We keep hearing the same thing from the small molecular biology labs we sell to: they want a benchtop microcentrifuge for 24 tubes that one person can carry to another room. It has to spin 1.5 and 2 mL capped tubes (body 10.8 mm, rim 13 mm, up to 40.6 mm long) at 15,000 x g or more, measured at the tip of a 1.5 mL tube, and get there within 20 seconds. Room air is enough for cooling. Keep it within 270 mm wide, 400 deep and 250 high, and under 12 kg. It runs on 230 V through a standard IEC C14 inlet.

Safety comes first. IEC 61010-2-020 applies: if the rotor bursts, everything stays inside. The lid must stay locked until the rotor stands still, even in a power cut, and even if somebody tugs its front edge with 100 N. People still need to get their samples out when the power is off, and to see that the rotor has stopped before they do. If a tube leaks, the spill should stay with the rotor, and whatever it touches has to survive ethanol and a 121 °C autoclave. The lid should stay up by itself, because users have a rack in one hand.

We expect to sell about 4,000 a year at a middle price, so watch the cost but don't strip it. We're instrument builders with sheet metal and plastics behind us. We have no stamping press, and final assembly is a few people at benches with hand tools.

---

**Twenty-four tubes set the circle**

The tubes stand in one ring, at 45 degrees, with their mouths on a 55 mm radius. Neighbouring mouths are then 14.4 mm apart for 13 mm rims. On a 50 mm radius the caps, which lean inwards, would have a pitch of only 12.6 mm and collide.

The tip of a 1.5 mL tube lies at 55 + 38.25 × 0.707 = 82 mm. At 13,300 rpm (1,393 rad/s) that gives 0.082 × 1,393² / 9.81 = 16,200 x g. Tubes at 30 degrees from the axis would put the tip at 74 mm and give under 14,700 x g at the same speed. A bigger, slower rotor loses too: for a given g, the energy per kilogram rises with the radius, and a tip at 100 mm would make this housing about 279 mm wide.

**A light rotor, because its energy must be caught**

The rotor is aluminium 7075-T6, 178 mm across and an estimated 870 g. With an inertia of about 0.0038 kg m² it stores ½ × 0.0038 × 1,393² = 3.7 kJ. At 0.42 N m it needs 0.0038 × 1,393 / 0.42 = 12.6 s to reach speed. Steel of the same shape would take 35 s and store 10 kJ.

A free ring at the rim sees 2,810 × 124² = 43 MPa, against a yield of about 500 MPa. The stress at the holes with tubes in, and how many runs and autoclavings the rotor stands, have to be worked out before release. The blank is forged, because a solid disc would weigh 3.2 kg before cutting. It is aged, turned, milled, drilled, anodised and balanced.

**Drive straight from below**

A three-phase induction motor stands under the rotor. A belt drive would save height that we don't need, and would add a spindle, bearings and a belt that wears. A brushed motor would add brushes and their dust. Three rubber mounts let the rotor find its own centre; the bowl leaves it 6 mm at the side.

The shaft carries a 1-in-5 cone for centring, a 3 mm cross pin for torque and an M6 nose. A captive pin draws the rotor down, and unscrewing it jacks the rotor off the cone. The cross pin is already 3 mm deep in its slot when the thread can start, so the rotor can't be screwed down out of position.

**Steel from the base to the lid**

A 3 mm plastic bowl won't hold 3.7 kJ. Round it stands a rolled ring of 3.04 mm steel, from 91 mm above the bench to 167 mm at its lowest, in front. Rotor and cover lie between 109 and 158 mm. The ring stands on three legs welded to the base. A full wall down to the base would add about 1 kg, bring the machine to 11.6 kg and block air and wiring.

The lid has a steel plate inside its plastic shell. At the rear its ears turn on an axle that passes through two steel arms welded to the ring. In front its striker is held by a hook whose post is carried by the base. In daily use the axle's nuts bear in the plastic housing; if a burst breaks it, the arms have to hold the lid, and the 2.1 mm of steel round their eyes isn't yet worked out for that.

**A lock that needs power to open**

A lock held shut by current would open in a power cut while the rotor still spins. Here a spring holds the hook shut and a solenoid pulls it open. The striker and the hook each press a switch, and the two in series feed the inverter's gate supply.

A 100 N tug at the lid's edge acts 248 mm from the hinge and the hook 243 mm, so the hook sees 102 N. With about 16 N from the gasket and 7 N from the lid spring, I take 130 N. The striker pulls in line with the hook's pivot, so a pull doesn't turn the hook. Its 10 × 2.66 mm stem stands 7.3 mm off that line and sees about 26 MPa.

The hook runs 16.8 mm from the bracket's face. A post fixed at one end would load the bracket with 2.2 N m, so a second strap, the stay, holds the post's far end. Slots in the base let the latch be set to the striker.

With the power off, a stiff wire of up to 1.8 mm goes through a small hole in front. A steel one of 1.6 mm, 100 mm long and with a loop to press on, lies in each machine's box; the hook opens when about 60 mm of it is in. A 10 mm guide aims it at the hook's paddle. A round window in the lid lets the user look first whether the rotor has stopped.

**A lid that stays up**

A torsion spring of 2.8 mm wire round the axle gives 17.4 N mm a degree. Wound 94 degrees with the lid shut, it gives 1.6 N m. At the 80-degree stop 0.24 N m is left, and the lid's weight then stands almost over the axle. The ears rest on rubber pads.

**Spills and air**

A clear PSU cover closes the rotor on two silicone seals. A sliding PPSU catch in its knob grips the locking pin's head, and its heavier side faces the button, so spinning holds it shut. The 5 mm driver reaches the pin through the knob, so the rotor can leave the machine closed.

The rotor is also the fan. Air enters through slots in the base, passes the motor and the opening in the bowl's floor, and leaves at the rear through a 60-degree gap in the lid gasket. A 5 mm lip round the floor opening, kerbs round the ears' slots and a gutter over the main board keep most liquid off the electrics; the striker's slot in front has no kerb, because the lid closes 1.2 mm above the housing there. The hook below it will get wet, but the solenoid and both switches must be kept dry. That need is missed, as the hook's switch lies partly under the slot. A shield that leaves the hook, the striker and the release wire free has to be worked out, and no machine may be sold until water poured over the slot shows that solenoid and switches stay dry.

**Making 4,000 a year without a press**

Housing and lid shell are injection moulded in flame-retardant PC-ABS, with 3 mm walls and draft. A sheet housing would need a drawn bowl, which we can't press. The panel openings run level, so that one slide forms them all.

Base, lid plate, bracket, stay and hook are laser cut and folded, with bend reliefs where a flange ends inside an edge. Ring and arms are laser cut and welded. Axle, hinge nuts, post and locking pin are turned from stainless bar. Gasket and seals are pressed in rubber.

Motor, solenoid, switches, inlet, inverter module, brake resistor, mounts, feet and hinge bushes are bought.

**Order of assembly**

1. Weld the ring to the base and the arms to the ring; press in nuts, studs and standoffs; fit feet, inlet and brake resistor.
2. Lower the motor with its speed board on to the mounts.
3. Slide in the main board, set the finished latch in place and fit the splash guard.
4. Lower the housing with its panel and drive four side screws.
5. Fit the closed rotor, then the spring and the finished lid; push the axle through and fit its two nuts.

**Check against the brief**

- 24 tubes of 1.5 or 2 mL: met; 24 holes of 11.0 mm bore for 10.8 mm bodies, 41 mm deep and 14.4 mm apart.
- 15,000 x g: met; 16,200 at the tip of a 1.5 mL tube.
- Full speed in 20 s: to be tested; 12.6 s at constant torque, but that takes 585 W at full speed from a 250 W motor. Held to 250 W, the bare rotor alone takes about 17 s, without tubes, cover and air drag. The maker's torque curve has to show that 20 s can be kept, or a stronger motor goes in.
- Size: met; 243 mm wide, 225 high and about 360 deep with the driver clipped to the rear, against 270, 250 and 400.
- Mass: met; 10.6 kg against 12. There are no handles and the base is 10 mm off the bench, so one person's grip has to be tried.
- Mains inlet: C14 fitted. Its clips are made for a 2 mm panel and the sheet is 1.9 mm, so its hold needs a check.
- Burst under IEC 61010-2-020: to be tested. No calculation here replaces it.
- Locked until standstill: missed; the hook stays shut without power, but the wire can open it while the rotor coasts. Before the machine is released, the wire must be kept from opening the lid until the rotor stands still. What has to be worked out is a stop that bars the wire without mains power and yields only at standstill. The controller's release is to be tested.
- 100 N tug: to be tested; the hook and the stay's foot work out below 60 MPa.
- Samples out without power: to be tested; the hole and its guide are there and a wire comes with each machine, but the force it takes has to be measured.
- Seeing that the rotor has stopped: to be tested; the window's 15 mm bore shows little more than the middle of the knob. The knob's collar is therefore laser-marked in light and dark quarters, so that an edge between them is in view at any angle and shows slow turning. The knob needs a PPSU grade that takes such a mark, and the mark has to outlast ethanol and the autoclave.
- Spill stays with the rotor: to be tested.
- Ethanol and 121 °C: the materials are chosen for it; repeated cycles are to be tested. Bleach attacks the aluminium. The PC-ABS bowl softens at 121 °C, so a leak past the seals would miss this need; they must be shown to be tight.
- Lid stays up: met on paper, with 0.24 N m of spring torque left at the stop against 0.11 N m from 1.1 kg of lid, at most 10 mm in front of the axle.
- Cost: not costed; parts, moulds and labour have to be priced before tools are ordered.

Weak spots still open: the solenoid has 15 N for a pull of about 12 N, so a dry or dirty hook could stick; more pull or less friction has to be worked out. If the gasket's tip sticks to the rim, the lid will shut much harder, so a coating has to be tried. The air outlet is only 4 mm high, so sample warming on long runs has to be measured, and the buyer has to be asked how much is allowed.

The model printed below doesn't have four things called for above: nothing in it keeps the wire from opening the lid while the rotor coasts, nothing shields the solenoid and the switches from what runs through the striker's slot, the knob's collar is drawn without its mark, and the release wire isn't among the parts.

design.py (build123d, millimetres) builds the pieces and their assembly, and ends with product, the parts list, where each made piece names the folder of its shop programs. Its other words: bodies: what moves as one, the first standing still; joins: how the copies of a body hold; joints: a tree, each at 0 in the pose drawn; after: joints that move first; holds_by: the pair that keeps a setting, or hand, or load; stops: copies that meet at the end of a range; loops: pins that close a linkage; followers: pushed along until they touch; springs: their two ends; order: each copy with the way it comes from, and how far; show: about six seconds of the product at work; comes_out: pulls right out; along: threaded on before the wire is fixed; tube: a soft hose that may be pinched shut; bends: pressed aside as the other moves; yearly: how many are made in a year; spec: the ratings, loads, sizes and flows of such a product; aside: pushed off its place meanwhile; harnesses: wires and cables with their ends, holds and runs, cut to length. Part 1 of 3:

FILE: design.py
"""Benchtop microcentrifuge, 24 x 1.5/2 mL, 13,300 rpm, air-cooled. The rotor's axis is z."""
from collections import namedtuple
from functools import cache
from math import asin, cos, degrees, radians, sin, sqrt, tan

from build123d import *


LOW = (Align.CENTER, Align.CENTER, Align.MIN)
HIGH = (Align.CENTER, Align.CENTER, Align.MAX)
SIDES = (1, -1)

# Outer form. Side views as (y, z, degrees of lean from upright)
MIDDLE = [(-181.5, 0, 1.5), (-171.8, 96, 14), (-163.5, 121, 23), (-139, 169, 34), (-118, 184, 62), (-65, 206, 74), (0, 217.5, 84), (190, 213, 97)]
CREST = [(-179, 0, 1.5), (-171.8, 96, 14), (-163.5, 121, 23), (-139, 169, 34), (-117, 183, 64), (-65, 201, 77), (0, 209.5, 86), (190, 205, 94)]
ARCH = [(-149.5, 0, 1), (-146, 86, 6), (-141, 112, 17), (-122, 146, 46), (-101, 160, 66), (-58, 171.5, 80), (0, 178.5, 85), (190, 186.5, 90)]
SEAM = [(-99, 153), (-107, 171), (-126, 185.5)]  # between the housing's brow and the lid
WALL, LID_GAP, STEP = 3, 1.2, 1.5
INSIDE_R, SHUT_OFF = WALL / 2, 3.5  # inside corners of the shells, and the lean of faces along which a mould shuts on itself
HALF_WIDTH, CREST_X, CREST_R = 118.3, 106.5, 4
SKIRT_Z, SIDE_DRAFT, SIDE_TAPER, REAR_LEAN = 12, 1, 1.1, 11
HINGE_Y, HINGE_Z, HINGE_R = 130, 175, 10
LID_TILT, RIM_Z, RIM_R = 5, 181, 109  # the bowl's rim rises to the rear
LID_REAR_Y, LID_REAR_Z, LID_REAR_LEAN = 151, 192, 7
SIDE_SCREW_AT, SIDE_SINK = [(-100, 9), (118, 15)], 1.2
RELEASE, RELEASE_D, RELEASE_W, RELEASE_GUIDE = Pos(0, -124, 178) * Rot(-7, 0, 0), 2.9, 2, 10
BOWL_R, BOWL_Z, THROAT_R, THROAT_Z, THROAT_LIP = 95, 102, 30, 114, 5  # the cooling air enters by the throat
WELL_X, WELL_Y, WELL_Z = 90, 76, 165  # hinge well and air outlet
LID_FRAME = Pos(0, 0, RIM_Z) * Rot(LID_TILT, 0, 0)
REAR_Y = HINGE_Y + HINGE_R / cos(radians(REAR_LEAN)) + (HINGE_Z - SKIRT_Z) * tan(radians(REAR_LEAN))
REAR = Plane(Pos(0, REAR_Y, SKIRT_Z) * Rot(0, 0, 180) * Rot(90 - REAR_LEAN, 0, 0))
FLANK = {s: Plane(Pos(s * HALF_WIDTH, 0, SKIRT_Z) * Rot(0, 0, s * (90 - SIDE_TAPER)) * Rot(90 - SIDE_DRAFT, 0, 0)) for s in SIDES}

# Control panel: x across, y up the slope, z out of the floor of the foil's recess
PANEL = Plane(Pos(0, -157.3, 131) * Rot(63, 0, 0))
FOIL_W, FOIL_TOP, FOIL_T = 193, 41, 0.3
FOIL_KNEE, FOIL_R, FOIL_SIDE, FOIL_SAG = -11, 110, 20.5, 6  # below the knee it follows the front's curve
FOIL_CORNER, FOIL_BELLY = (FOIL_KNEE - FOIL_R * sin(run / FOIL_R) for run in (FOIL_SIDE, FOIL_SIDE + FOIL_SAG))
DISPLAY_AT, DISPLAY_W, DISPLAY_H = (-21, 22), 130, 18
FILTER_LAP, FILTER_T, PANEL_T = 2.5, 1, 2.6
DIGIT_X, DIGIT_W, LAMP_X = (-77, -63.5, -50, -12.5, 1), 13.6, -28
KEYS = [(-63.5, 0), (-51.5, 0), (-34.5, 0), (-12, 0), (0, 0), (61, 0), (79, 0), (61, 18), (79, 18)]
KEY_PADS = [(-57.5, 0, 23, 15), (-34.5, 0, 9, 9), (-6, 0, 23, 15), *[(x, y, 14, 14) for x, y in KEYS[5:]]]
KEY_RISE, KEY_H, KEY_TRAVEL = 0.6, 11, 0.25  # the buttons stand 0.2 clear of the foil
PANEL_POSTS = [(-84, 0), (-23, 0), (44, 0), (91, 9), (70, 29), (-92.5, 28)]
WINDOW_D, WINDOW_Y, WINDOW_FOOT, WINDOW_TOP, WINDOW_T, WINDOW_TUBE = 25, 4, 1, 36.6, 1.8, 18.4

# Chassis
FOOT_H, FOOT_SEAT, BASE_T, SHEET_T = 10, 2.8, 1.9, 2.28
FLOOR_Z = FOOT_H + BASE_T
FEET = [(x, y) for x in (-85, 85) for y in (-115, 130)]
CLINCH_HOLE, STANDOFF_HOLE = 5.4, 4.2
Fold = namedtuple("Fold", "at turn angle radius", defaults=[1])  # where a bend starts, the way its flange runs (0 is +y), how far it rises, and its inner radius in thicknesses
SIDE_FOLDS = {s: Fold((s * (HALF_WIDTH - WALL - 2 * BASE_T - 0.03), 0), -s * (90 + SIDE_TAPER), 90 + SIDE_DRAFT) for s in SIDES}
FRONT_FOLD, REAR_FOLD = Fold((0, -168), 180, 90), Fold((0, REAR_Y - 7.6), 0, 90 + REAR_LEAN)
INLET_AT, INLET_CUT, INLET_DEPTH = (74, 24), (47.5, 27.5), 50  # its clips are for a 2 mm panel; the stock sheet is 1.9
INLET_PINS, INLET_TABS = [(7, -15.5), (-7, -15.5), (0, -11.5)], {"L": (4, 17.5), "N": (-4, 6), "PE": (0, -11.5)}
VENT_X, VENT_Y, VENT_PITCH, VENT_COUNT = 48, -42, 7, 9
BAY_VENT_Y, BAY_VENT_COUNT = 152, 17  # this air passes the main board on its way to the throat
GUARD_R, GUARD_T, GUARD_LEG_H, GUARD_GAP = 101.5, 3.04, 79, 2
GUARD_H = RIM_Z - WALL - GUARD_GAP - FLOOR_Z  # at the sides; its top edge follows the bowl's rim
GUARD_LEGS, GUARD_LEG_W, GUARD_TAB = (12, 168, 270), 40, (12, 1.5)
ARM_X, ARM_ROOT, ARM_EYE, ARM_BORE = 94.4, (100, 174), 6.5, 8.8
MOUNT_R, MOUNT_H, MOUNT_ANGLES, MOUNT_WASHER_T, MOTOR_WASHER_T = 58, 20, (30, 150, 270), 0.7, 1.6
MOTOR_Z, MOTOR_R, MOTOR_H, MOTOR_EAR = FLOOR_Z + MOUNT_H, 45, 72, 5
BOARD_T, SPEED_BOARD, SPEED_POSTS, SPEED_DROP = 1.6, (44, 44), [(0, -16), (0, 16)], 8
MAIN_AT, MAIN_BOARD, MAIN_LIFT = (-35, 102), (146, 104), 12
MAIN_POSTS = [(x, y) for x in (-67.5, 67.5) for y in (-46.5, 46.5)]
MODULE_AT, MODULE, SINK_BASE, SINK_H, SINK_FINS = (14.85, -20.6), (44.4, 22, 5.4), 5, 26, 4
MODULE_LEADS = [(MODULE_AT[0] + x, MODULE_AT[1] - 12.6) for x in (-20.6, -15.9, -11.2, -6.5, 0, 6.5, 11.2, 15.9, 20.6)]
MODULE_SCREWS = [(MODULE_AT[0] + side * 19, MODULE_AT[1]) for side in SIDES]
SPLASH_AT, SPLASH = (31, 0), (219, 104)  # roofs the board and the inlet, and sheds beyond them at its ends
SPLASH_LIFT, SPLASH_T, SPLASH_RIM, SPLASH_HOLE, CORNER_R = 45, 1, 4, 3.4, 2
PANEL_BOARD_AT, PANEL_BOARD, PANEL_LIFT = (0, 12), (195, 44), 8
RESISTOR_AT, RESISTOR_HOLES, RESISTOR = (94, -56), [(0, -45), (0, 45)], (30, 76, 13)
EARTH_STUDS, LOCK_WASHER_T = [(74, 56), (70, -8), (98, 60)], 0.5  # for inlet, motor and lid
TIE_MOUNTS, TIE_MOUNT_H = [(-40, -98), (-97, -35), (-78, -4), (-74, -84)], 4.5
SILENCER, SILENCER_T, SILENCERS = (70, 36), 10, [(-55, -144), (55, -144)]

# Lid and hinge
LID_OPEN, PLATE_LIFT, PLATE_R, EAR_X = 80, 4, 107, 88.7
EAR_SLOT_W, EAR_SLOT_Y, KERB_T, KERB_H = 5, (80, 139.3), 1.8, 3
EAR_SLOT_X = WELL_X - EAR_SLOT_W / 2
STOP, STOP_PAD = Pos(0, 90, 166.7) * Rot(38, 0, 0), (4.4, 14, 5)  # y runs along the ears' front edges when the lid is open
PLATE = LID_FRAME * Pos(0, 0, PLATE_LIFT)
HINGE = Pos(0, HINGE_Y, HINGE_Z)
LID_BOSSES = [(s * x, y) for s in SIDES for x, y in ((45, -76), (86, 15), (38, 112))]
GASKET_H, GASKET_ARC = 5.5, 300
LID_STUD_AT, LID_TIE_AT, COLLAR_AT = (-27, 120), (3, 120), (43, 115)  # the way of the lid's earth wire
AXLE_D, AXLE_HALF, AXLE_THREAD, BUSH_D = 7.94, ARM_X + GUARD_T + 0.4, 10, 10
NUT_D, NUT_L, NUT_TAP, HEX_KEY, SOCKET_AF, SOCKET_DEPTH = 9.5, 19, 12, 5, 5.06, 6
SLEEVE_D, SLEEVE_BORE, SLEEVE_L = 12, 8.4, 167.5
COIL_WIRE, COIL_R, COIL_PITCH, COIL_TURNS, COIL_LEG, COIL_X, COIL_PRELOAD = 2.8, 7.8, 3, 11, 33, 81, 94
LEG_DOWN, LEG_UP = degrees(asin((HINGE_Z - WELL_Z - COIL_R - COIL_WIRE / 2) / COIL_LEG)), 17.9
COIL_ANGLE = 360 * COIL_TURNS + 180 - LEG_UP - LEG_DOWN
COIL_LENGTH = COIL_PITCH * COIL_ANGLE / 360

# Lid latch; hook sizes are from its pivot
PIVOT_Y, PIVOT_Z, BRACKET_X, SOLENOID_AXIS = -113, 108, 10, 16.8
HOOK_X = BRACKET_X - SOLENOID_AXIS
HOOK_H, HOOK_T, HOOK_ARM, HOOK_OPEN, HOOK_BORE = 44, 2.66, 28, 8, 5
PADDLE, PADDLE_ROOT, PADDLE_W, PADDLE_L = Fold((-23.5, 8), 0, 90, 1.5), 10, 7.5, 20
PADDLE_Y, PADDLE_Z = PIVOT_Y + PADDLE.at[0] + PADDLE_ROOT - PADDLE_W / 2, PIVOT_Z + PADDLE.at[1] + (1 + PADDLE.radius) * HOOK_T
POST_D, POST_BODY, POST_PIN, POST_GROOVE, POST_L, POST_TAP, POST_DRILL = 7.94, 15.3, 4.94, 20.8, 23.2, 7.2, 9
STAY_X, STAY_BORE = HOOK_X - HOOK_T / 2 - 0.2 - SHEET_T, 5.3
STRIKER_Y, STRIKER_W, STRIKER_Z, OVERTRAVEL = -114.3, 42, 147.5, 1  # front face, width, tip, and its way on to the bracket
STROKE = HOOK_ARM * tan(radians(HOOK_OPEN))
SOLENOID_END, SOLENOID_EYE, SOLENOID_HOLES = 25, 38.8, (-14, 14)
SOLENOID_AT = (PIVOT_Y - HOOK_ARM, PIVOT_Z - SOLENOID_EYE - STROKE)
SIDEWAYS = Plane.YZ.location
BRACKET, BRACKET_FRONT, BRACKET_REAR = Pos(BRACKET_X, 0) * SIDEWAYS, -152, -106.8
BRACKET_SCREWS, STAY_SCREW, SOLE_L = [(-0.8, -138), (-0.8, -118)], (-21.4, -116), 15.5
LATCH_FEET, BRACKET_SETTING = [*BRACKET_SCREWS, STAY_SCREW], 1  # slots in the base set the hook to the striker
BRACKET_FOOT = Fold((0, FLOOR_Z + 2 * SHEET_T), 180, -90)
Lever = namedtuple("Lever", "hinge length top pressed free")  # top: its face above the hinge; slopes in degrees
LID_LEVER, LID_SWITCH_T, LID_SWITCH_HOLES = Lever((-11.5, 8.2, 5.15), 50, 1.1, -0.7, 6.5), 10.3, [(-11.1, 5.15), (11.1, -5.15)]
HOOK_LEVER, HOOK_SWITCH_T, HOOK_SWITCH_HOLES = Lever((-8.6, 7.6, 3.2), 16, 0.15, 1.3, 12.5), 6.4, [(-4.75, 0), (4.75, 0)]
LID_SWITCH_SETTING, HOOK_SWITCH_SETTING = 1.3, 0.8  # slots set the levers 1.4 and 0.7 past their operating points
LID_TIP, HOOK_TIP = ((Pos(lever.hinge) * Rot(0, 0, lever.pressed) * Pos(lever.length, lever.top)).position for lever in (LID_LEVER, HOOK_LEVER))
LID_SWITCH = Pos(STRIKER_W / 2 - 4 + LID_TIP.X, BRACKET_REAR - SHEET_T - LID_SWITCH_T, STRIKER_Z - LID_TIP.Y) * Rot(90, 180, 0)
HOOK_SWITCH = BRACKET * Pos(PADDLE_Y + HOOK_TIP.X, PADDLE_Z + HOOK_TIP.Y, SHEET_T) * Rot(0, 0, 180)
Coil = namedtuple("Coil", "wire outer turns free fitted")
LATCH_SPRING, CATCH_SPRING = Coil(0.9, 14.2, 3.5, 16, 8 + STROKE), Coil(0.5, 4, 7, 11.5, 9)

# Rotor; heights are from the middle of the tube mouths
ROTOR_Z, PLACES, TUBE_TILT, MOUTH_R = 143, 24, 45, 55
TUBE_HOLE, TUBE_DEPTH = 11, 38  # standard hole for 1.5 and 2 mL tubes
ROTOR_R, ROTOR_TOP, ROTOR_FOOT, ROTOR_RIM, WEB_TOP, WEB_FOOT = 89, 12, -33.5, 68.5, -6.5, -12
HUB_R, BOSS_R, BOSS_FOOT, ROOT_FILLET = 19, 14, -22, 3
ROTOR_DISH = [(MOUTH_R + WEB_TOP, WEB_TOP), (MOUTH_R + 7.5, 7.5), (MOUTH_R + 7.5, 8.5)]  # the tubes' rims seat on this cone
ROTOR_SKIRT = [(ROTOR_RIM, ROTOR_TOP), (ROTOR_RIM, -2), (ROTOR_R, -22.5), (ROTOR_R, -28.5), (ROTOR_R - 5, ROTOR_FOOT)]
ROTOR_HOLLOW = [(77, ROTOR_FOOT), (55.5, WEB_FOOT)]
CONE_R, CONE_TOP, CONE_TAPER = 8, -2, 0.1  # 1 in 5 on the diameter
POCKET_R, POCKET_Z, CLIP_Z = 10, 2.7, 5.8  # takes a circlip DIN 472 20 x 1
DRIVE_PIN_Z, DRIVE_SLOT, DRIVE_DEPTH, DRIVE_LEAD = -14.5, 3.4, 9.5, 1  # the drive pin is 3 deep in its slot before the thread can start
SEAL_Z, SEAL_FOOT, SEAL_BACK, SEAL_LOCK, SEAL_H, INNER_SEAL_R, OUTER_SEAL_R = 8.5, 2, 3.2, 0.8, 5, 16, 66
COVER_Z, COVER_T = 12.7, 2
COVER_NECK = [(5.6, -3.2), (6.4, -4), (7.2, -4)]  # longer than the pin's groove, so it stays guided
COVER_UNDERSIDE = [(7.4, 0), (21, 0), (29, -8.5), (42, -8.5), (52, 0), (69.2, 0), (69.4, -6)]
CATCH_Z, CATCH_T, CATCH_TRAVEL, CATCH_TAIL, CATCH_SHOULDER, BUTTON_X = COVER_Z + COVER_T, 4, 2.2, -7.2, 11, 22.5
KNOB_R, KNOB_ROOM, KNOB_LEG_Y, KNOB_LEG_W, KNOB_BARB, CATCH_W = 19, CATCH_T + 0.25, 8.7, 8, -COVER_T - 0.2, 15.8
KNOB_TOP_R = KNOB_R - 0.4
PIN_D, PIN_NECK, PIN_COLLAR, PIN_L, PIN_TAP, PIN_TURNS = 11, 7.6, 19, 20.5, 11, 6
PIN_COLLAR_T, PIN_WAIST, PIN_HEAD, PIN_LAND = 3, 11.7, CATCH_Z + CATCH_T - POCKET_Z, 0.8
CATCH_EYE, CATCH_LEAD = PIN_D / 2 + 0.6, 1.2
CATCH_EYE_X = CATCH_EYE - PIN_NECK / 2 - 0.1
TUBE_MOUTH = Pos(MOUTH_R, 0, 0) * Rot(0, -TUBE_TILT, 0)
HOLDER_W, HOLDER_H, HOLDER_REACH, HOLDER_ARM, HOLDER_MOUTH = 26, 14, 9, 1.2, 4.3


def side_view(knots, inset=0):
    """The area under one of the outer form's curves, moved in by inset."""
    ways = [Vector(sin(radians(lean)), cos(radians(lean))) for _, _, lean in knots]
    points = [Vector(y + inset * way.Y, z - inset * way.X) for (y, z, _), way in zip(knots, ways)]
    with BuildSketch() as view:
        with BuildLine():
            Spline(*points, tangents=ways)
            Polyline(points[-1], (points[-1].X, points[0].Y), points[0])
        make_face()
    return view.sketch


def brow_view(inset=0):
    """The area in front of the seam."""
    with BuildSketch() as view:
        with BuildLine():
            ThreePointArc(*SEAM)
            Polyline(SEAM[2], (-250, 200), (-250, -20), (SEAM[0][0], -20), SEAM[0])
        make_face()
        if inset:
            offset(amount=-inset, kind=Kind.INTERSECTION)
    return view.sketch


def across(view, half=200):
    """A side view drawn out to both sides."""
    with BuildPart() as prism:
        with BuildSketch(Plane.YZ.offset(-half)):
            add(view)
        extrude(amount=2 * half, dir=(1, 0, 0))
    return prism.part


@cache
def hood(inset=0):
    """The crowned band that runs up the front and over the lid, bevelled down to the arch on each side."""
    crest, x = side_view(CREST, inset).face(), CREST_X - inset * 2 / 3
    with BuildPart() as bevel:
        loft([Plane.YZ.offset(x) * crest, FLANK[1].offset(-STEP - inset * 2 / 3) * Pos(0, -SKIRT_Z) * side_view(ARCH, inset + 1).face()], ruled=True)
    with BuildPart() as band:
        loft([Plane.YZ.offset(-x) * crest, Plane.YZ * side_view(MIDDLE, inset).face(), Plane.YZ.offset(x) * crest])
        add(bevel.part)
        mirror(bevel.part, Plane.YZ)
        fillet([e for e in band.edges() if abs(abs(e.center().X) - x) < 0.01 and e.length > 420], CREST_R - inset * 2 / 3)
    return band.part


def brow(inset):
    """The part of the hood that belongs to the housing."""
    with BuildPart() as front:
        add(hood(inset) & across(brow_view(inset)))
        if inset == WALL:
            fillet(front.edges().sort_by(Axis.Z)[-1], INSIDE_R)
    return front.part


@cache
def housing_form(inset=0):
    """The housing as a solid block; with inset, the room inside it."""
    corner = HINGE_R - inset
    with BuildSketch() as flank:
        add(side_view(ARCH, inset))
        with BuildSketch(mode=Mode.PRIVATE) as limit:
            with BuildLine():
                turn = CenterArc((HINGE_Y, HINGE_Z), corner, REAR_LEAN, 80 - REAR_LEAN)
                Polyline(turn @ 1, turn @ 1 + (turn % 1) * 400, (-250, -20), turn @ 0 - (turn % 0) * 200, turn @ 0)
            make_face()
        add(limit.sketch, mode=Mode.INTERSECT)
    with BuildPart() as form:
        add(across(flank.sketch))
        for side in SIDES:
            split(bisect_by=FLANK[side].offset(-inset), keep=Keep.BOTTOM)
        with BuildSketch(Plane.XY.offset(WELL_Z - inset)):
            with Locations((0, WELL_Y - inset)):
                RectangleRounded(2 * (WELL_X + inset), 100, 2 + inset, align=(Align.CENTER, Align.MIN))
        extrude(amount=40, taper=-1, mode=Mode.SUBTRACT)
        if inset == WALL:  # where deck, flanks, rear wall and hinge well meet
            corners = form.edges(Select.NEW) + [e for side in SIDES for e in form.faces().filter_by(FLANK[side]).edges()]
            fillet(corners.filter_by_position(Axis.Z, SKIRT_Z, 250), INSIDE_R)
        add(brow(inset))
        with Locations(LID_FRAME * Pos(0, 0, -inset)):
            Cone(RIM_R - inset * 2 / 3 + 3.5, RIM_R - inset * 2 / 3, 32, align=HIGH)
        with BuildSketch(Plane.XZ) as bowl:
            floor, throat, r = BOWL_Z - inset, THROAT_Z - inset, BOWL_R + inset
            Polygon((0, throat), (45 - inset / 3, throat), (62 - inset / 3, floor), (r, floor), (r + 1.8, floor + 100), (0, floor + 100), align=None)
            fillet(bowl.vertices().group_by(Axis.Y)[0], 10 + inset)
        revolve(axis=Axis.Z, mode=Mode.SUBTRACT)
        rim = form.faces().filter_by(Plane(LID_FRAME)).sort_by(SortBy.AREA)[-1]
        fillet(rim.edges() if inset == WALL else rim.inner_wires()[0].edges(), INSIDE_R + WALL - inset)
        if not inset:  # the rim's foot on the deck and in the hinge well
            feet = [(RIM_R, 0, RIM_Z - WALL), (-RIM_R, 0, RIM_Z - WALL), (0, RIM_R, WELL_Z)]
            fillet([form.edges().sort_by_distance(foot)[0] for foot in feet], INSIDE_R)
    return form.part


def under_lid(gap):
    """All that lies below the lid's edge."""
    with BuildSketch() as view:
        add(side_view(ARCH, -gap))
        add(brow_view(-gap))
        heel = LID_REAR_Z + gap - LID_GAP
        Polygon((HINGE_Y - 10, -20), (250, -20), (250, heel), (LID_REAR_Y - 4, heel), (HINGE_Y - 10, heel - 9), align=None)
    return across(view.sketch)


@cache
def lid_form(inset=0):
    """The lid as a solid block; with inset, the room under it."""
    with BuildPart() as form:
        add(hood(inset))
        back = Plane(Pos(0, LID_REAR_Y - inset, LID_REAR_Z) * Rot(LID_REAR_LEAN - 90, 0, 0))
        split(bisect_by=back, keep=Keep.BOTTOM)
        split(bisect_by=Plane.XY.offset(150 - inset))
        fillet(form.faces().filter_by(back)[0].edges().filter_by_position(Axis.Z, LID_REAR_Z, 250), INSIDE_R if inset else WALL)
    return form.part


def foil_layer(low, high, margin=0):
    """What lies over the foil's outline between two heights, in the panel's frame."""
    half, knee = FOIL_W / 2 + margin, (FOIL_KNEE, -FOIL_R)
    corner, belly = FOIL_CORNER - margin, FOIL_BELLY - margin
    with BuildPart() as layer:
        with BuildSketch(Plane.YZ):
            with BuildLine():
                under, over = (CenterArc(knee, FOIL_R + height, 90, 20) for height in (low, high))
                Polyline(under @ 0, (FOIL_TOP + 5, low), (FOIL_TOP + 5, high), over @ 0)
                Line(under @ 1, over @ 1)
            make_face()
        extrude(amount=half + 5, both=True)
        with BuildSketch():
            with BuildLine():
                Polyline((-half, corner), (-half, FOIL_TOP + margin), (half, FOIL_TOP + margin), (half, corner))
                ThreePointArc((-half, corner), (0, belly), (half, corner))
            make_face()
        extrude(amount=60, both=True, mode=Mode.INTERSECT)
    return layer.part


@cache
def panel_cuts():
    """The foil's recess and the openings under it, which run level as the mould's front slide does."""
    level = (0, PANEL.y_dir.Y, PANEL.z_dir.Y)
    with BuildPart() as cuts:
        add(foil_layer(0, 8, 0.3))
        with BuildSketch(Plane.XY.offset(-FILTER_T / 2)):
            with Locations(DISPLAY_AT):
                Rectangle(DISPLAY_W + 2 * FILTER_LAP + 0.4, DISPLAY_H + 2 * FILTER_LAP + 0.9)
        extrude(amount=FILTER_T / 2 / PANEL.y_dir.Z, dir=level, both=True)
        with BuildSketch(Plane.XY.offset(-2)):
            for row in (DIGIT_X[:3], DIGIT_X[3:]):
                with Locations(((row[0] + row[-1]) / 2, DISPLAY_AT[1])):
                    RectangleRounded(len(row) * DIGIT_W, DISPLAY_H + 1.8, 0.5)
            with Locations((LAMP_X, DISPLAY_AT[1])):
                RectangleRounded(6, DISPLAY_H - 1, 1)
            with Locations(*KEYS):
                Circle(4)
            with Locations(*PANEL_POSTS):
                Circle(1.8)
        extrude(amount=2.5, dir=level, both=True)
        with Locations(*PANEL_POSTS):
            Cone(1.5, 3.36, 1.86, align=HIGH)
    return PANEL * cuts.part


def side_screws(side):
    return [FLANK[side].location * Pos(side * y, up) for y, up in SIDE_SCREW_AT]


def side_cuts(side):
    """Screw seats and hinge bores of one side."""
    with BuildPart() as cuts:
        with Locations(*[place * Pos(0, 0, -SIDE_SINK) for place in side_screws(side)]):
            Cone(4.8, 5.6, 4, align=LOW)
            Cone(2.2, 2.4, WALL, align=HIGH)
        with Locations(HINGE * Rot(0, side * 90, 0) * Pos(0, 0, WELL_X + WALL + 2)):
            Cone(NUT_D / 2 + 0.05, NUT_D / 2 + 0.32, 28, align=LOW)
            Cylinder(4.05, WALL + 4, align=HIGH)
    return cuts.part


def inlet_notch():
    with BuildPart() as notch:
        with BuildSketch(REAR.offset(2)):
            with Locations((-INLET_AT[0], 20)):
                Trapezoid(60, 48, 87)
        extrude(amount=-WALL - 4)
    return notch.part


def wire_collar():
    """Rounded eye in the hinge well's floor; it stands proud to keep spills out"""
    with BuildPart() as collar:
        add(turned((4.5, -WALL / 2), (5, -WALL), (6.6, -WALL), (6.4, 3), (4.6, 3)))
        fillet(collar.edges().group_by(Axis.Z)[-1], 0.8)
    return collar.part


def ear_kerbs():
    """They keep spills out of the ears' slots, and rise in front to hoods over the stop pads"""
    (front, rear), width = EAR_SLOT_Y, EAR_SLOT_W + 2 * KERB_T
    with BuildPart() as kerbs:
        for end, height in ((front + 15, 14), (rear + KERB_T, KERB_H)):
            with BuildSketch(Plane.XY.offset(WELL_Z - 2)):
                with Locations(*[(side * EAR_SLOT_X, end) for side in SIDES]):
                    Rectangle(width, end - WELL_Y + 1, align=(Align.CENTER, Align.MAX))
            extrude(amount=height + 2, taper=1)
            split(bisect_by=Plane(Pos(0, end, WELL_Z - 2) * Rot(SHUT_OFF - 90, 0, 0)), keep=Keep.BOTTOM)
        split(bisect_by=Plane(STOP).offset(STOP_PAD[2] + WALL), keep=Keep.BOTTOM)
    return kerbs.part


def ear_slots():
    front, rear = EAR_SLOT_Y
    with BuildPart() as slots:
        with BuildSketch(Plane.XY.offset(WELL_Z - WALL - 1)):
            with Locations(*[(side * EAR_SLOT_X, front) for side in SIDES]):
                Rectangle(EAR_SLOT_W, rear - front, align=(Align.CENTER, Align.MIN))
        extrude(amount=20, taper=0.6)
        split(bisect_by=Plane(STOP).offset(STOP_PAD[2]), keep=Keep.BOTTOM)
    return slots.part


def make_stop_pad():
    with BuildPart() as pad:
        Box(*STOP_PAD, align=LOW)
    return pad.part


def release_hole():
    """Under its round mouth a square guide aims the release wire at the hook's paddle, 18 from the pivot"""
    with BuildPart() as hole:
        with Locations(RELEASE.position):
            Cone(RELEASE_D / 2, RELEASE_D / 2 + 0.06, 5, align=LOW)
        with BuildSketch(Plane(Pos(RELEASE.position))):
            Rectangle(RELEASE_W, RELEASE_W)
        extrude(amount=RELEASE_GUIDE + 1, dir=-Plane(RELEASE).z_dir)
    return hole.part


@cache
def housing_room():
    """The room in the housing, with a flat seat behind the panel."""
    with BuildPart() as room:
        add(housing_form(WALL))
        with Locations(PANEL.location * Pos(*PANEL_BOARD_AT, -PANEL_T)):
            Box(PANEL_BOARD[0] + 4, 80, 10, align=LOW, mode=Mode.SUBTRACT)
        with BuildSketch(Plane.XY.offset(RELEASE.position.Z - RELEASE_GUIDE)):  # guide of the release wire
            with Locations((0, (RELEASE * Pos(0, 0, -RELEASE_GUIDE / 2)).position.Y)):
                SlotOverall(7, 5, rotation=90)
        extrude(amount=RELEASE_GUIDE + WALL, taper=-0.6, mode=Mode.SUBTRACT)
    return room.part


@cache
def make_housing():
    with BuildPart() as housing:
        add(housing_form())
        add(ear_kerbs())
        with Locations((COIL_X - 2.6, HINGE_Y - 24, WELL_Z)):
            Box(1.6, 16, 2.8, align=LOW)  # the lid spring's leg lies between this rib and the kerb
        add(housing_room(), mode=Mode.SUBTRACT)
        split(bisect_by=Plane.XY.offset(SKIRT_Z))
        add([panel_cuts(), inlet_notch(), ear_slots(), release_hole(), *[side_cuts(side) for side in SIDES]], mode=Mode.SUBTRACT)
        with Locations((0, 0, THROAT_Z)):  # its lip turns spills outward into the bowl
            Cylinder(THROAT_R + 1, 4 * WALL, mode=Mode.SUBTRACT)
            add(turned((THROAT_R, -WALL / 2), (THROAT_R + 0.3, -WALL), (THROAT_R + 2.4, -WALL), (THROAT_R + 2, THROAT_LIP), (THROAT_R + 0.3, THROAT_LIP)))
        with Locations((*COLLAR_AT, WELL_Z)):
            Cylinder(6, 4 * WALL, mode=Mode.SUBTRACT)
            add(wire_collar())
        with BuildSketch(Plane.XY.offset(WELL_Z - WALL - 1)):
            with Locations((0, STRIKER_Y + 1.5)):
                RectangleRounded(STRIKER_W + 4, 9.5, 1.5)
        extrude(amount=25, mode=Mode.SUBTRACT)
    return housing.part


def window_seat():
    with BuildPart() as seat:
        with Locations((0, WINDOW_Y, WINDOW_TOP - WINDOW_T)):
            Cylinder(WINDOW_D / 2 + 0.15, 5, align=LOW)
            Cylinder(WINDOW_TUBE / 2 + 0.7, 5, align=HIGH)
    return seat.part


@cache
def make_lid_shell():
    """In the frame of the bowl's rim."""
    with BuildPart() as room:
        add(LID_FRAME.inverse() * lid_form(WALL))
        with BuildPart(mode=Mode.SUBTRACT):
            with Locations(*[(x, y, PLATE_LIFT + SHEET_T) for x, y in LID_BOSSES]):
                Cone(4.2, 4.6, 35, align=LOW)
                Cone(1.75, 1.4, 35, align=LOW, mode=Mode.SUBTRACT)
            with Locations((0, WINDOW_Y, WINDOW_TOP - 4.2)):
                Cone(14, 18, 4, align=LOW)
    with BuildPart() as shell:
        add(LID_FRAME.inverse() * lid_form())
        add([room.part, LID_FRAME.inverse() * under_lid(LID_GAP), window_seat()], mode=Mode.SUBTRACT)
    return shell.part


def turned(*profile):
    """A solid of revolution about z from (r, z) corners."""
    with BuildPart() as solid:
        with BuildSketch(Plane.XZ):
            with BuildLine():
                Polyline(*profile, close=True)
            make_face()
        revolve(axis=Axis.Z)
    return solid.part


def window_bore():
    r, top = WINDOW_TUBE / 2, WINDOW_TOP - WINDOW_T
    return turned((0, 0), (r - 1.2, 0), (r - 1.7, top), (0, top))


def make_window():
    r, seat, barb = WINDOW_TUBE / 2, WINDOW_TOP - WINDOW_T, PLATE_LIFT - 0.4
    with BuildPart() as window:
        add(turned((0, WINDOW_FOOT), (r - 0.2, WINDOW_FOOT), (r + 0.6, barb - 0.4), (r + 0.6, barb), (r, PLATE_LIFT), (r, seat), (WINDOW_D / 2, seat), (WINDOW_D / 2, WINDOW_TOP), (0, WINDOW_TOP)))
        fillet(window.edges().sort_by(Axis.Z)[-1], 0.6)
        add(window_bore(), mode=Mode.SUBTRACT)
        with BuildSketch(Plane.YZ):  # leaves two legs that snap under the lid plate
            Trapezoid(11, 15, 87, align=(Align.CENTER, Align.MIN))
        extrude(amount=WINDOW_D, both=True, mode=Mode.SUBTRACT)
    return window.part


def key_pads(lift):
    with BuildPart() as pads:
        with BuildSketch(Plane.XY.offset(lift)):
            for x, y, w, h in KEY_PADS:
                with Locations((x, y)):
                    RectangleRounded(w + 2 * KEY_RISE, h + 2 * KEY_RISE, 1 + KEY_RISE)
        extrude(amount=KEY_RISE, taper=45)
    return pads.part


def make_key_foil():
    with BuildPart() as foil:
        add([foil_layer(0, FOIL_T), key_pads(FOIL_T)])
        add(key_pads(0), mode=Mode.SUBTRACT)  # the keys are embossed
        with Locations(DISPLAY_AT):
            Box(DISPLAY_W, DISPLAY_H, 2, mode=Mode.SUBTRACT)
    return foil.part


def make_display_filter():
    with BuildPart() as pane:
        Box(DISPLAY_W + 2 * FILTER_LAP, DISPLAY_H + 2 * FILTER_LAP, FILTER_T, align=LOW)
    return pane.part


# Sheet metal: a blank is its flat face and its flanges.
def bend_height(fold, t):
    return (1 + fold.radius) * t if fold.angle > 0 else -fold.radius * t


def flange_place(fold, t):
    """The frame of a flange once bent: x along the bend, y away from it."""
    axis = bend_height(fold, t)
    return Pos(*fold.at) * Rot(0, 0, fold.turn) * Pos(0, 0, axis) * Rot(fold.angle, 0, 0) * Pos(0, 0, -axis)


def flange_root(face):
    """From where to where a flange stands on its bend."""
    xs = [v.X for v in face.vertices() if abs(v.Y) < 1e-6]
    return min(xs), max(xs)


def folded(blank, t):
    flat, flanges = blank
    with BuildPart() as sheet:
        extrude(flat, t, dir=(0, 0, 1))
        for fold, face in flanges:
            (start, end), frame, place = flange_root(face), Pos(*fold.at) * Rot(0, 0, fold.turn), flange_place(fold, t)
            with BuildSketch(Plane(frame * Pos(start, 0) * Rot(90, 0, 0))):
                Rectangle(end - start, t, align=Align.MIN)
            revolve(axis=Axis((0, 0, bend_height(fold, t)), (fold.angle, 0, 0)).located(frame), revolution_arc=abs(fold.angle))
            extrude(place * face, t, dir=Plane(place).z_dir)
    return sheet.part


def seen_from(frame, point):
    return (frame.inverse() * Pos(point)).position


def base_plate_blank():
    front, rear, flanges = -140, 158, []
    for side, fold in SIDE_FOLDS.items():
        holes = [seen_from(Pos(0, 0, FOOT_H) * flange_place(fold, BASE_T), screw.position) for screw in side_screws(side)]
        with BuildSketch() as rail:
            with Locations((-side * (front + rear) / 2, 0)):
                Rectangle(rear - front, 10, align=(Align.CENTER, Align.MIN))
            with Locations(*[(hole.X, hole.Y) for hole in holes]):
                RectangleRounded(28, 14, 3)
                Circle(CLINCH_HOLE / 2, mode=Mode.SUBTRACT)
        flanges.append((fold, rail.sketch))
    with BuildSketch() as lip:
        Rectangle(190, 10, align=(Align.CENTER, Align.MIN))
    with BuildSketch() as wall:
        Rectangle(216, 10, align=(Align.CENTER, Align.MIN))
        with Locations(INLET_AT):
            RectangleRounded(64, 44, 3)
            RectangleRounded(*INLET_CUT, 1, mode=Mode.SUBTRACT)
    edge = [(SIDE_FOLDS[1].at[0] + y * sin(radians(SIDE_TAPER)), y * cos(radians(SIDE_TAPER))) for y in (front, rear)]
    half = [(95, FRONT_FOLD.at[1]), *edge, (108, REAR_FOLD.at[1])]
    with BuildSketch() as floor:
        Polygon(*half, *[(-x, y) for x, y in reversed(half)], align=None)
        with Locations((-VENT_X, VENT_Y), (VENT_X, VENT_Y)):
            with GridLocations(VENT_PITCH, 0, VENT_COUNT, 1):
                SlotOverall(46, 3, rotation=90, mode=Mode.SUBTRACT)
        with Locations((MAIN_AT[0], BAY_VENT_Y)):
            with GridLocations(VENT_PITCH, 0, BAY_VENT_COUNT, 1):
                SlotOverall(15, 3, rotation=90, mode=Mode.SUBTRACT)
        with Locations(*LATCH_FEET):
            SlotCenterToCenter(2 * BRACKET_SETTING, 4.5, rotation=90, mode=Mode.SUBTRACT)
        with Locations(*[Rot(0, 0, angle) * Pos(GUARD_R + GUARD_T / 2 - 0.1, 0) for angle in GUARD_LEGS]):
            Rectangle(GUARD_T + 0.5, GUARD_TAB[0] + 0.6, mode=Mode.SUBTRACT)
        for d, centre, holes in ((CLINCH_HOLE, (0, 0), FEET), (STANDOFF_HOLE, MAIN_AT, MAIN_POSTS), (3, RESISTOR_AT, RESISTOR_HOLES),
                                 (4, (0, 0), EARTH_STUDS), (6.6, (0, 0), mount_places())):
            with Locations(centre):
                with Locations(*holes):
                    Circle(d / 2, mode=Mode.SUBTRACT)
    return floor.sketch, [*flanges, (FRONT_FOLD, lip.sketch), (REAR_FOLD, wall.sketch)]


def mount_places():
    return [Rot(0, 0, angle) * Pos(MOUNT_R, 0) for angle in MOUNT_ANGLES]


def make_base_plate():
    return folded(base_plate_blank(), BASE_T)


def make_guard_ring():
    """Rolled burst guard, located by a tab under each leg; its seam lies at the rear"""
    with BuildPart() as ring:
        with Locations((0, 0, GUARD_LEG_H)):
            add(tube(2 * (GUARD_R + GUARD_T), 2 * GUARD_R, GUARD_H))
        split(bisect_by=Plane(Pos(0, 0, GUARD_H) * Rot(LID_TILT, 0, 0)), keep=Keep.BOTTOM)
        for width, height, foot in ((GUARD_LEG_W, GUARD_LEG_H, 0), (*GUARD_TAB, -GUARD_TAB[1])):
            arc = degrees(width / (GUARD_R + GUARD_T / 2))
            for angle in GUARD_LEGS:
                with BuildSketch(Plane(Rot(0, 0, angle - arc / 2) * Pos(GUARD_R, 0, foot) * Rot(90, 0, 0))):
                    Rectangle(GUARD_T, height, align=Align.MIN)
                revolve(axis=Axis.Z, revolution_arc=arc)
    return ring.part


def hinge_arm_blank():
    """Ties the hinge axle to the burst guard; x and y are the product's y and z"""
    root = sqrt((GUARD_R + GUARD_T) ** 2 - ARM_X ** 2)
    with BuildSketch() as arm:
        with BuildLine():
            eye = CenterArc((HINGE_Y, HINGE_Z), ARM_EYE, -50, 145)
            Polyline(eye @ 1, (root, ARM_ROOT[1]), (root, ARM_ROOT[0]), eye @ 0)
        make_face()
        with Locations((HINGE_Y, HINGE_Z)):
            Circle(ARM_BORE / 2, mode=Mode.SUBTRACT)
    return arm.sketch


def make_hinge_arm():
    return folded((hinge_arm_blank(), []), GUARD_T)


def lid_plate_blank():
    t = SHEET_T
    ear_x = EAR_X - 2 * t
    tongue = (STRIKER_Y + 2 * t + (PLATE_LIFT - t) * sin(radians(LID_TILT))) / cos(radians(LID_TILT))
    hinge = seen_from(PLATE, HINGE.position)
    stop = PLATE.inverse() * HINGE * Rot(LID_OPEN, 0, 0) * HINGE.inverse() * STOP
    knee, tip = (Vector(p.Y, -p.Z - t) for p in ((stop * Pos(0, along)).position for along in (56, -11)))
    start, end, depth = knee.X, hinge.Y + 7, -hinge.Z - t
    with BuildSketch() as plate:
        Circle(PLATE_R)
        Rectangle(2 * ear_x, end, align=(Align.CENTER, Align.MIN))
        Rectangle(STRIKER_W, -tongue, align=(Align.CENTER, Align.MAX))
        with Locations((ear_x, start - 1.5), (-ear_x, start - 1.5)):
            SlotOverall(8, 3, mode=Mode.SUBTRACT)  # bend reliefs
        with Locations((0, WINDOW_Y)):
            Circle(WINDOW_TUBE / 2 + 0.1, mode=Mode.SUBTRACT)
        with Locations(*LID_BOSSES):
            Circle(2.4, mode=Mode.SUBTRACT)
        with Locations(LID_STUD_AT):
            Circle(2, mode=Mode.SUBTRACT)
    with BuildSketch() as ear:  # its front edge meets the stop pad when the lid is open
        Polygon((start, 0), (end, 0), (hinge.Y + 8.5, depth), tip + (2.4, 0), tip, knee, align=None)
        fillet(ear.vertices().filter_by(lambda v: v.Y > 1), 1)
        with Locations((hinge.Y, depth)):
            Circle(BUSH_D / 2, mode=Mode.SUBTRACT)
    down = Fold((0, tongue), 180, LID_TILT - 90)
    reach = seen_from(PLATE * flange_place(down, t), (0, STRIKER_Y, STRIKER_Z)).Y
    with BuildSketch() as striker:
        Rectangle(STRIKER_W, reach, align=(Align.CENTER, Align.MIN))
        fillet(striker.vertices().group_by(Axis.Y)[-1], 1)
        with Locations((-HOOK_X, reach - (PIVOT_Z + HOOK_H - STRIKER_Z))):
            RectangleRounded(9, 10, 1, align=(Align.CENTER, Align.MAX), mode=Mode.SUBTRACT)
    return plate.sketch, [(down, striker.sketch), (Fold((-ear_x, 0), 90, -90), ear.sketch), (Fold((ear_x, 0), -90, -90), ear.sketch.mirror(Plane.YZ))]


def make_lid_plate():
    return folded(lid_plate_blank(), SHEET_T)


def latch_bracket_blank():
    """x and y are the product's y and z."""
    front, rear, foot, top, wing_h = BRACKET_FRONT, BRACKET_REAR, BRACKET_FOOT.at[1], STRIKER_Z - OVERTRAVEL, 20
    rib_fold, wing_fold = Fold((front, foot + 10), 90, 90), Fold((rear - 2 * SHEET_T, top), -90, 90)
    notch = (wing_fold.at[0], top - wing_h - 1.5)
    with BuildSketch() as web:
        Polygon((front + 4, foot), (rear, foot), (rear, notch[1]), notch, wing_fold.at, (front + 21.5, top), (front, 104), (front, foot + 4), align=None)
        with Locations((rear, notch[1])):
            SlotOverall(14, 3, mode=Mode.SUBTRACT)  # bend relief
        with Locations((PADDLE_Y - 0.5, PADDLE_Z)):  # the paddle stops on this window's upper edge
            RectangleRounded(PADDLE_W + 5.5, 6.5, 1, align=(Align.CENTER, Align.MAX), mode=Mode.SUBTRACT)
        for d, centre, holes in ((4.2, (PIVOT_Y, PIVOT_Z), [(0, 0)]), (4.4, SOLENOID_AT, [(0, v) for v in SOLENOID_HOLES])):
            with Locations(centre):
                with Locations(*holes):
                    Circle(d / 2, mode=Mode.SUBTRACT)
        with Locations(tuple(HOOK_SWITCH.position)[1:]):
            with Locations(*HOOK_SWITCH_HOLES):
                SlotCenterToCenter(2 * HOOK_SWITCH_SETTING, 2.3, rotation=90, mode=Mode.SUBTRACT)
    with BuildSketch() as sole:
        with Locations((-rear, 0)):
            Rectangle(rear - front - 4, SOLE_L, align=Align.MIN)
        fillet(sole.vertices().group_by(Axis.Y)[-1], 2)
        with Locations(*[(-y, BRACKET_X - SHEET_T - x) for x, y in BRACKET_SCREWS]):
            Circle(CLINCH_HOLE / 2, mode=Mode.SUBTRACT)
    with BuildSketch() as rib:
        Rectangle(104 - rib_fold.at[1], 10, align=Align.MIN)
        fillet(rib.vertices().group_by(Axis.Y)[-1], 2)
    holes = [seen_from(BRACKET * flange_place(wing_fold, SHEET_T), (LID_SWITCH * Pos(*hole)).position) for hole in LID_SWITCH_HOLES]
    with BuildSketch() as wing:  # carries the lid switch, which is set by turning it about its outer screw
        Rectangle(wing_h, holes[0].Y + 5, align=Align.MIN)
        fillet(wing.vertices().group_by(Axis.Y)[-1], 2)
        with Locations((holes[0].X, holes[0].Y)):
            RectangleRounded(10, 10, 2)
            Circle(1.7, mode=Mode.SUBTRACT)
        with Locations((holes[1].X, holes[1].Y)):
            SlotCenterToCenter(2 * LID_SWITCH_SETTING, 3.4, rotation=25, mode=Mode.SUBTRACT)
    return web.sketch, [(BRACKET_FOOT, sole.sketch), (rib_fold, rib.sketch), (wing_fold, wing.sketch)]


def make_latch_bracket():
    return folded(latch_bracket_blank(), SHEET_T)


def latch_stay_blank():
    """Ties the free end of the hook's post to the base; x and y are the product's y and z."""
    rear, foot, half = BRACKET_REAR, BRACKET_FOOT.at[1], BRACKET_REAR - PIVOT_Y
    width = 2 * (rear - STAY_SCREW[1])
    with BuildSketch() as strap:
        Polygon((rear - width, foot), (rear, foot), (rear, PIVOT_Z + 8), (PIVOT_Y - half, PIVOT_Z + 8), (PIVOT_Y - half, foot + 18), (rear - width, foot + 10), align=None)
        fillet(strap.vertices().group_by(Axis.Y)[-1], 4)
        with Locations((PIVOT_Y, PIVOT_Z)):
            Circle(STAY_BORE / 2, mode=Mode.SUBTRACT)
    with BuildSketch() as sole:
        with Locations((-rear, 0)):
            Rectangle(width, SOLE_L, align=Align.MIN)
        fillet(sole.vertices().group_by(Axis.Y)[-1], 2)
        with Locations((-STAY_SCREW[1], STAY_X - SHEET_T - STAY_SCREW[0])):
            Circle(CLINCH_HOLE / 2, mode=Mode.SUBTRACT)
    return strap.sketch, [(BRACKET_FOOT, sole.sketch)]


def make_latch_stay():
    return folded(latch_stay_blank(), SHEET_T)


def hook_blank():
    """The striker pulls in line with the pivot, so the lid's pull does not open it."""
    start, level = PADDLE.at
    stem = [(5.5, -5.5), (5.5, 24), (-2.5, 36), (-2.5, HOOK_H), (3, HOOK_H), (-6.5, HOOK_H + 13), (-12.5, HOOK_H), (-12.5, 32), (-5, 21), (-5, 5)]
    arm = [(start + PADDLE_ROOT, 5), (start + PADDLE_ROOT, level), PADDLE.at, (start, 5), (-HOOK_ARM - 5, 5), (-HOOK_ARM - 5, -3.9), (-9, -3.9), (-5.5, -5.5)]
    with BuildSketch() as hook:
        Polygon(*stem, *arm, align=None)
        fillet(hook.vertices().filter_by(lambda v: v.Y != level), 0.5)
        Circle(HOOK_BORE / 2, mode=Mode.SUBTRACT)
        with Locations((-HOOK_ARM, 0)):
            SlotOverall(5.6, 4.3, mode=Mode.SUBTRACT)
    with BuildSketch() as paddle:  # the release wire pushes on its wide part; its end works the hook switch
        step = PADDLE_ROOT - PADDLE_W
        Polygon((0, 0), (PADDLE_ROOT, 0), (PADDLE_ROOT, PADDLE_L), (step, PADDLE_L), (step, 9), (0, 7), align=None)
        fillet(paddle.vertices().filter_by(lambda v: v.Y > 1), 1)
    return hook.sketch, [(PADDLE, paddle.sketch)]


def make_hook():
    return folded(hook_blank(), HOOK_T)


def make_hook_post():
    r, pin = POST_D / 2, POST_PIN / 2
    return turned((2, 0), (r, 0), (r, POST_BODY), (pin, POST_BODY), (pin, POST_GROOVE), (2, POST_GROOVE), (2, POST_GROOVE + 0.8), (pin, POST_GROOVE + 0.8), (pin, POST_L - 0.3),
                  (pin - 0.3, POST_L), (0, POST_L), (0, POST_DRILL + 1), (1.65, POST_DRILL), (1.65, POST_TAP), (2, POST_TAP))


def make_hinge_axle():
    end = AXLE_HALF + AXLE_THREAD
    half = [(AXLE_D / 2, AXLE_HALF - 0.4), (AXLE_D / 2 - 0.4, AXLE_HALF), (2.3, AXLE_HALF), (2.3, AXLE_HALF + 2), (3, AXLE_HALF + 2), (3, end - 0.7), (2.3, end), (0, end)]
    return turned(*half, *[(r, -z) for r, z in reversed(half)])


def make_hinge_nut():
    with BuildPart() as nut:
        add(turned((3, 0), (NUT_D / 2, 0), (NUT_D / 2, NUT_L - 0.5), (NUT_D / 2 - 0.5, NUT_L), (2.5, NUT_L), (2.5, NUT_TAP), (3, NUT_TAP)))
        with BuildSketch(Plane.XY.offset(NUT_L)):
            RegularPolygon(SOCKET_AF / 2, 6, major_radius=False)
        extrude(amount=-SOCKET_DEPTH, mode=Mode.SUBTRACT)
    return nut.part


def tube(outer, bore, length):
    return turned((bore / 2, 0), (outer / 2, 0), (outer / 2, length), (bore / 2, length))


def make_spring_sleeve():
    return tube(SLEEVE_D, SLEEVE_BORE, SLEEVE_L)


def make_lid_spring():
    """Left-hand torsion spring about z; the fixed leg comes in from +y."""
    with BuildPart() as spring:
        with Locations((0, 0, -COIL_WIRE / 2 - 0.02)):
            add(tube(2 * COIL_R + COIL_WIRE + 0.04, 2 * COIL_R - COIL_WIRE - 0.04, COIL_LENGTH + COIL_WIRE + 0.04))
        with Locations(Pos(COIL_R, 0) * Rot(-90, 0, 0), Rot(0, 0, -COIL_ANGLE) * Pos(COIL_R, 0, COIL_LENGTH) * Rot(90, 0, 0)):
            Cylinder(COIL_WIRE / 2, COIL_LEG, align=LOW)
    return spring.part


def make_latch_spring():
    return tube(LATCH_SPRING.outer, LATCH_SPRING.outer - 2 * LATCH_SPRING.wire, LATCH_SPRING.fitted)


def make_catch_spring():
    return tube(CATCH_SPRING.outer, CATCH_SPRING.outer - 2 * CATCH_SPRING.wire, CATCH_SPRING.fitted)


def make_lid_gasket():
    """A lip on the bowl's rim, open at the rear where the air leaves; it loads the hook with 12 to 16 N"""
    with BuildPart() as gasket:
        with BuildSketch(Plane(Rot(0, 0, 270 - GASKET_ARC / 2) * Pos(PLATE_R, 0) * Rot(90, 0, 0))):
            Polygon((-0.5, 0), (-8, 0), (-8, -1.5), (-3.3, -GASKET_H), (-2.2, -GASKET_H), (-6, -1.5), (-0.5, -1.5), align=None)
        revolve(axis=Axis.Z, revolution_arc=GASKET_ARC)
    return gasket.part


def seal_groove(r):
    return [(r + SEAL_LOCK, SEAL_Z), (r + SEAL_LOCK, SEAL_Z + SEAL_FOOT), (r, SEAL_Z + SEAL_FOOT), (r, ROTOR_TOP)]


def cone_r(z):
    return CONE_R - (z - BOSS_FOOT) * CONE_TAPER

def make_rotor():
    bore = [(CONE_R, BOSS_FOOT), (cone_r(CONE_TOP), CONE_TOP), (cone_r(CONE_TOP), POCKET_Z), (POCKET_R, POCKET_Z), (POCKET_R, CLIP_Z),
            (POCKET_R + 0.5, CLIP_Z), (POCKET_R + 0.5, CLIP_Z + 1.1), (POCKET_R, CLIP_Z + 1.1), (POCKET_R, SEAL_Z)]
    roots = [(HUB_R, WEB_TOP), (BOSS_R, WEB_FOOT), ROTOR_DISH[0], ROTOR_SKIRT[1], ROTOR_HOLLOW[1]]
    with BuildPart() as rotor:
        with BuildSketch(Plane.XZ) as section:
            with BuildLine():
                Polyline(*bore, *seal_groove(INNER_SEAL_R), (HUB_R, ROTOR_TOP), roots[0], *ROTOR_DISH, *seal_groove(OUTER_SEAL_R),
                         *ROTOR_SKIRT, *ROTOR_HOLLOW, roots[1], (BOSS_R, BOSS_FOOT), close=True)
            make_face()
            fillet([v for v in section.vertices() if (v.X, v.Y) in roots], ROOT_FILLET)
        revolve(axis=Axis.Z)
        with PolarLocations(0, PLACES):
            add(TUBE_MOUTH * turned((0, 0.5), (TUBE_HOLE / 2 + 1, 0.5), (TUBE_HOLE / 2, -0.5), (TUBE_HOLE / 2, -TUBE_DEPTH), (0, -TUBE_DEPTH - 3.3)), mode=Mode.SUBTRACT)
        with Locations((0, 0, BOSS_FOOT)):
            Box(2 * (BOSS_R + ROOT_FILLET), DRIVE_SLOT, 2 * DRIVE_DEPTH, mode=Mode.SUBTRACT)
        with BuildSketch(Plane.YZ):  # the slot's lead-in
            with Locations((0, BOSS_FOOT)):
                RegularPolygon(DRIVE_SLOT / 2 + DRIVE_LEAD, 4)
        extrude(amount=BOSS_R + 1, both=True, mode=Mode.SUBTRACT)
    return rotor.part


def make_inner_seal():
    """Its lip leans in, so that spinning lifts it against the cover."""
    r = INNER_SEAL_R
    return turned((r - 3.2, 0), (r + SEAL_LOCK, 0), (r + SEAL_LOCK, SEAL_FOOT), (r - 0.2, SEAL_FOOT), (r - 2.9, SEAL_H), (r - 3.8, SEAL_H), (r - 1.7, SEAL_FOOT + 0.3), (r - 3.2, SEAL_FOOT - 0.6))


def make_outer_seal():
    """C-section whose back lies on the rotor's rim, so that spinning does not fold its lip over"""
    r = OUTER_SEAL_R
    return turned((r - 2, 0), (r + SEAL_LOCK, 0), (r + SEAL_LOCK, SEAL_FOOT), (r, SEAL_FOOT), (r, SEAL_BACK), (r - 2.2, SEAL_H), (r - 3, SEAL_H), (r - 1.2, SEAL_BACK - 0.4), (r - 2, SEAL_FOOT - 0.6))


def make_locking_pin():
    r, neck = PIN_D / 2, PIN_NECK / 2
    with BuildPart() as pin:
        add(turned((3, 0), (PIN_COLLAR / 2, 0), (PIN_COLLAR / 2, PIN_COLLAR_T), (r, PIN_COLLAR_T), (r, PIN_WAIST), (neck, PIN_WAIST), (neck, PIN_HEAD), (r, PIN_HEAD),
                   (r, PIN_HEAD + PIN_LAND), (neck, PIN_L), (2.5, PIN_L), (2.5, PIN_TAP), (3, PIN_TAP)))
        with BuildSketch(Plane.XY.offset(PIN_L)):
            RegularPolygon(SOCKET_AF / 2, 6, major_radius=False)  # for a 5 mm hexagon key
        extrude(amount=-SOCKET_DEPTH, mode=Mode.SUBTRACT)
    return pin.part


def make_rotor_cover():
    low, high = COVER_UNDERSIDE[2][1] + COVER_T, COVER_T
    with BuildPart() as cover:
        with BuildSketch(Plane.XZ) as section:
            Polygon(*COVER_NECK, *COVER_UNDERSIDE, (71.4, -6), (71.2, high), (51.2, high), (41.2, low), (29.9, low), (21.9, high), (COVER_NECK[0][0], high), align=None)
            fillet(section.vertices().filter_by(lambda v: 20 < v.X < 60), 4)
            fillet(section.vertices().filter_by(lambda v: v.X > 70 and v.Y > 0), 1.5 * COVER_T)
            fillet(section.vertices().sort_by_distance(COVER_UNDERSIDE[-2])[0], COVER_T / 2)  # the skirt's root
        revolve(axis=Axis.Z)
        with Locations(*[(0, side * (KNOB_LEG_Y + 0.3)) for side in SIDES]):
            Box(KNOB_LEG_W + 0.2, 1.9, 3 * COVER_T, mode=Mode.SUBTRACT)
    return cover.part


def knob_windows():
    """Over the barbs, so that they mould without a slide."""
    with BuildPart() as windows:
        for rise in (0, 14):
            draft, lean = (rise * tan(radians(angle)) for angle in (0.6, SHUT_OFF))
            with BuildSketch(Plane.XY.offset(KNOB_BARB + rise)):
                with Locations((0, KNOB_LEG_Y + 1.2 - draft)):
                    Rectangle(KNOB_LEG_W + 2 * lean, 1.2 + draft + lean, align=(Align.CENTER, Align.MIN))
        loft()
        mirror(about=Plane.XZ)
    return windows.part
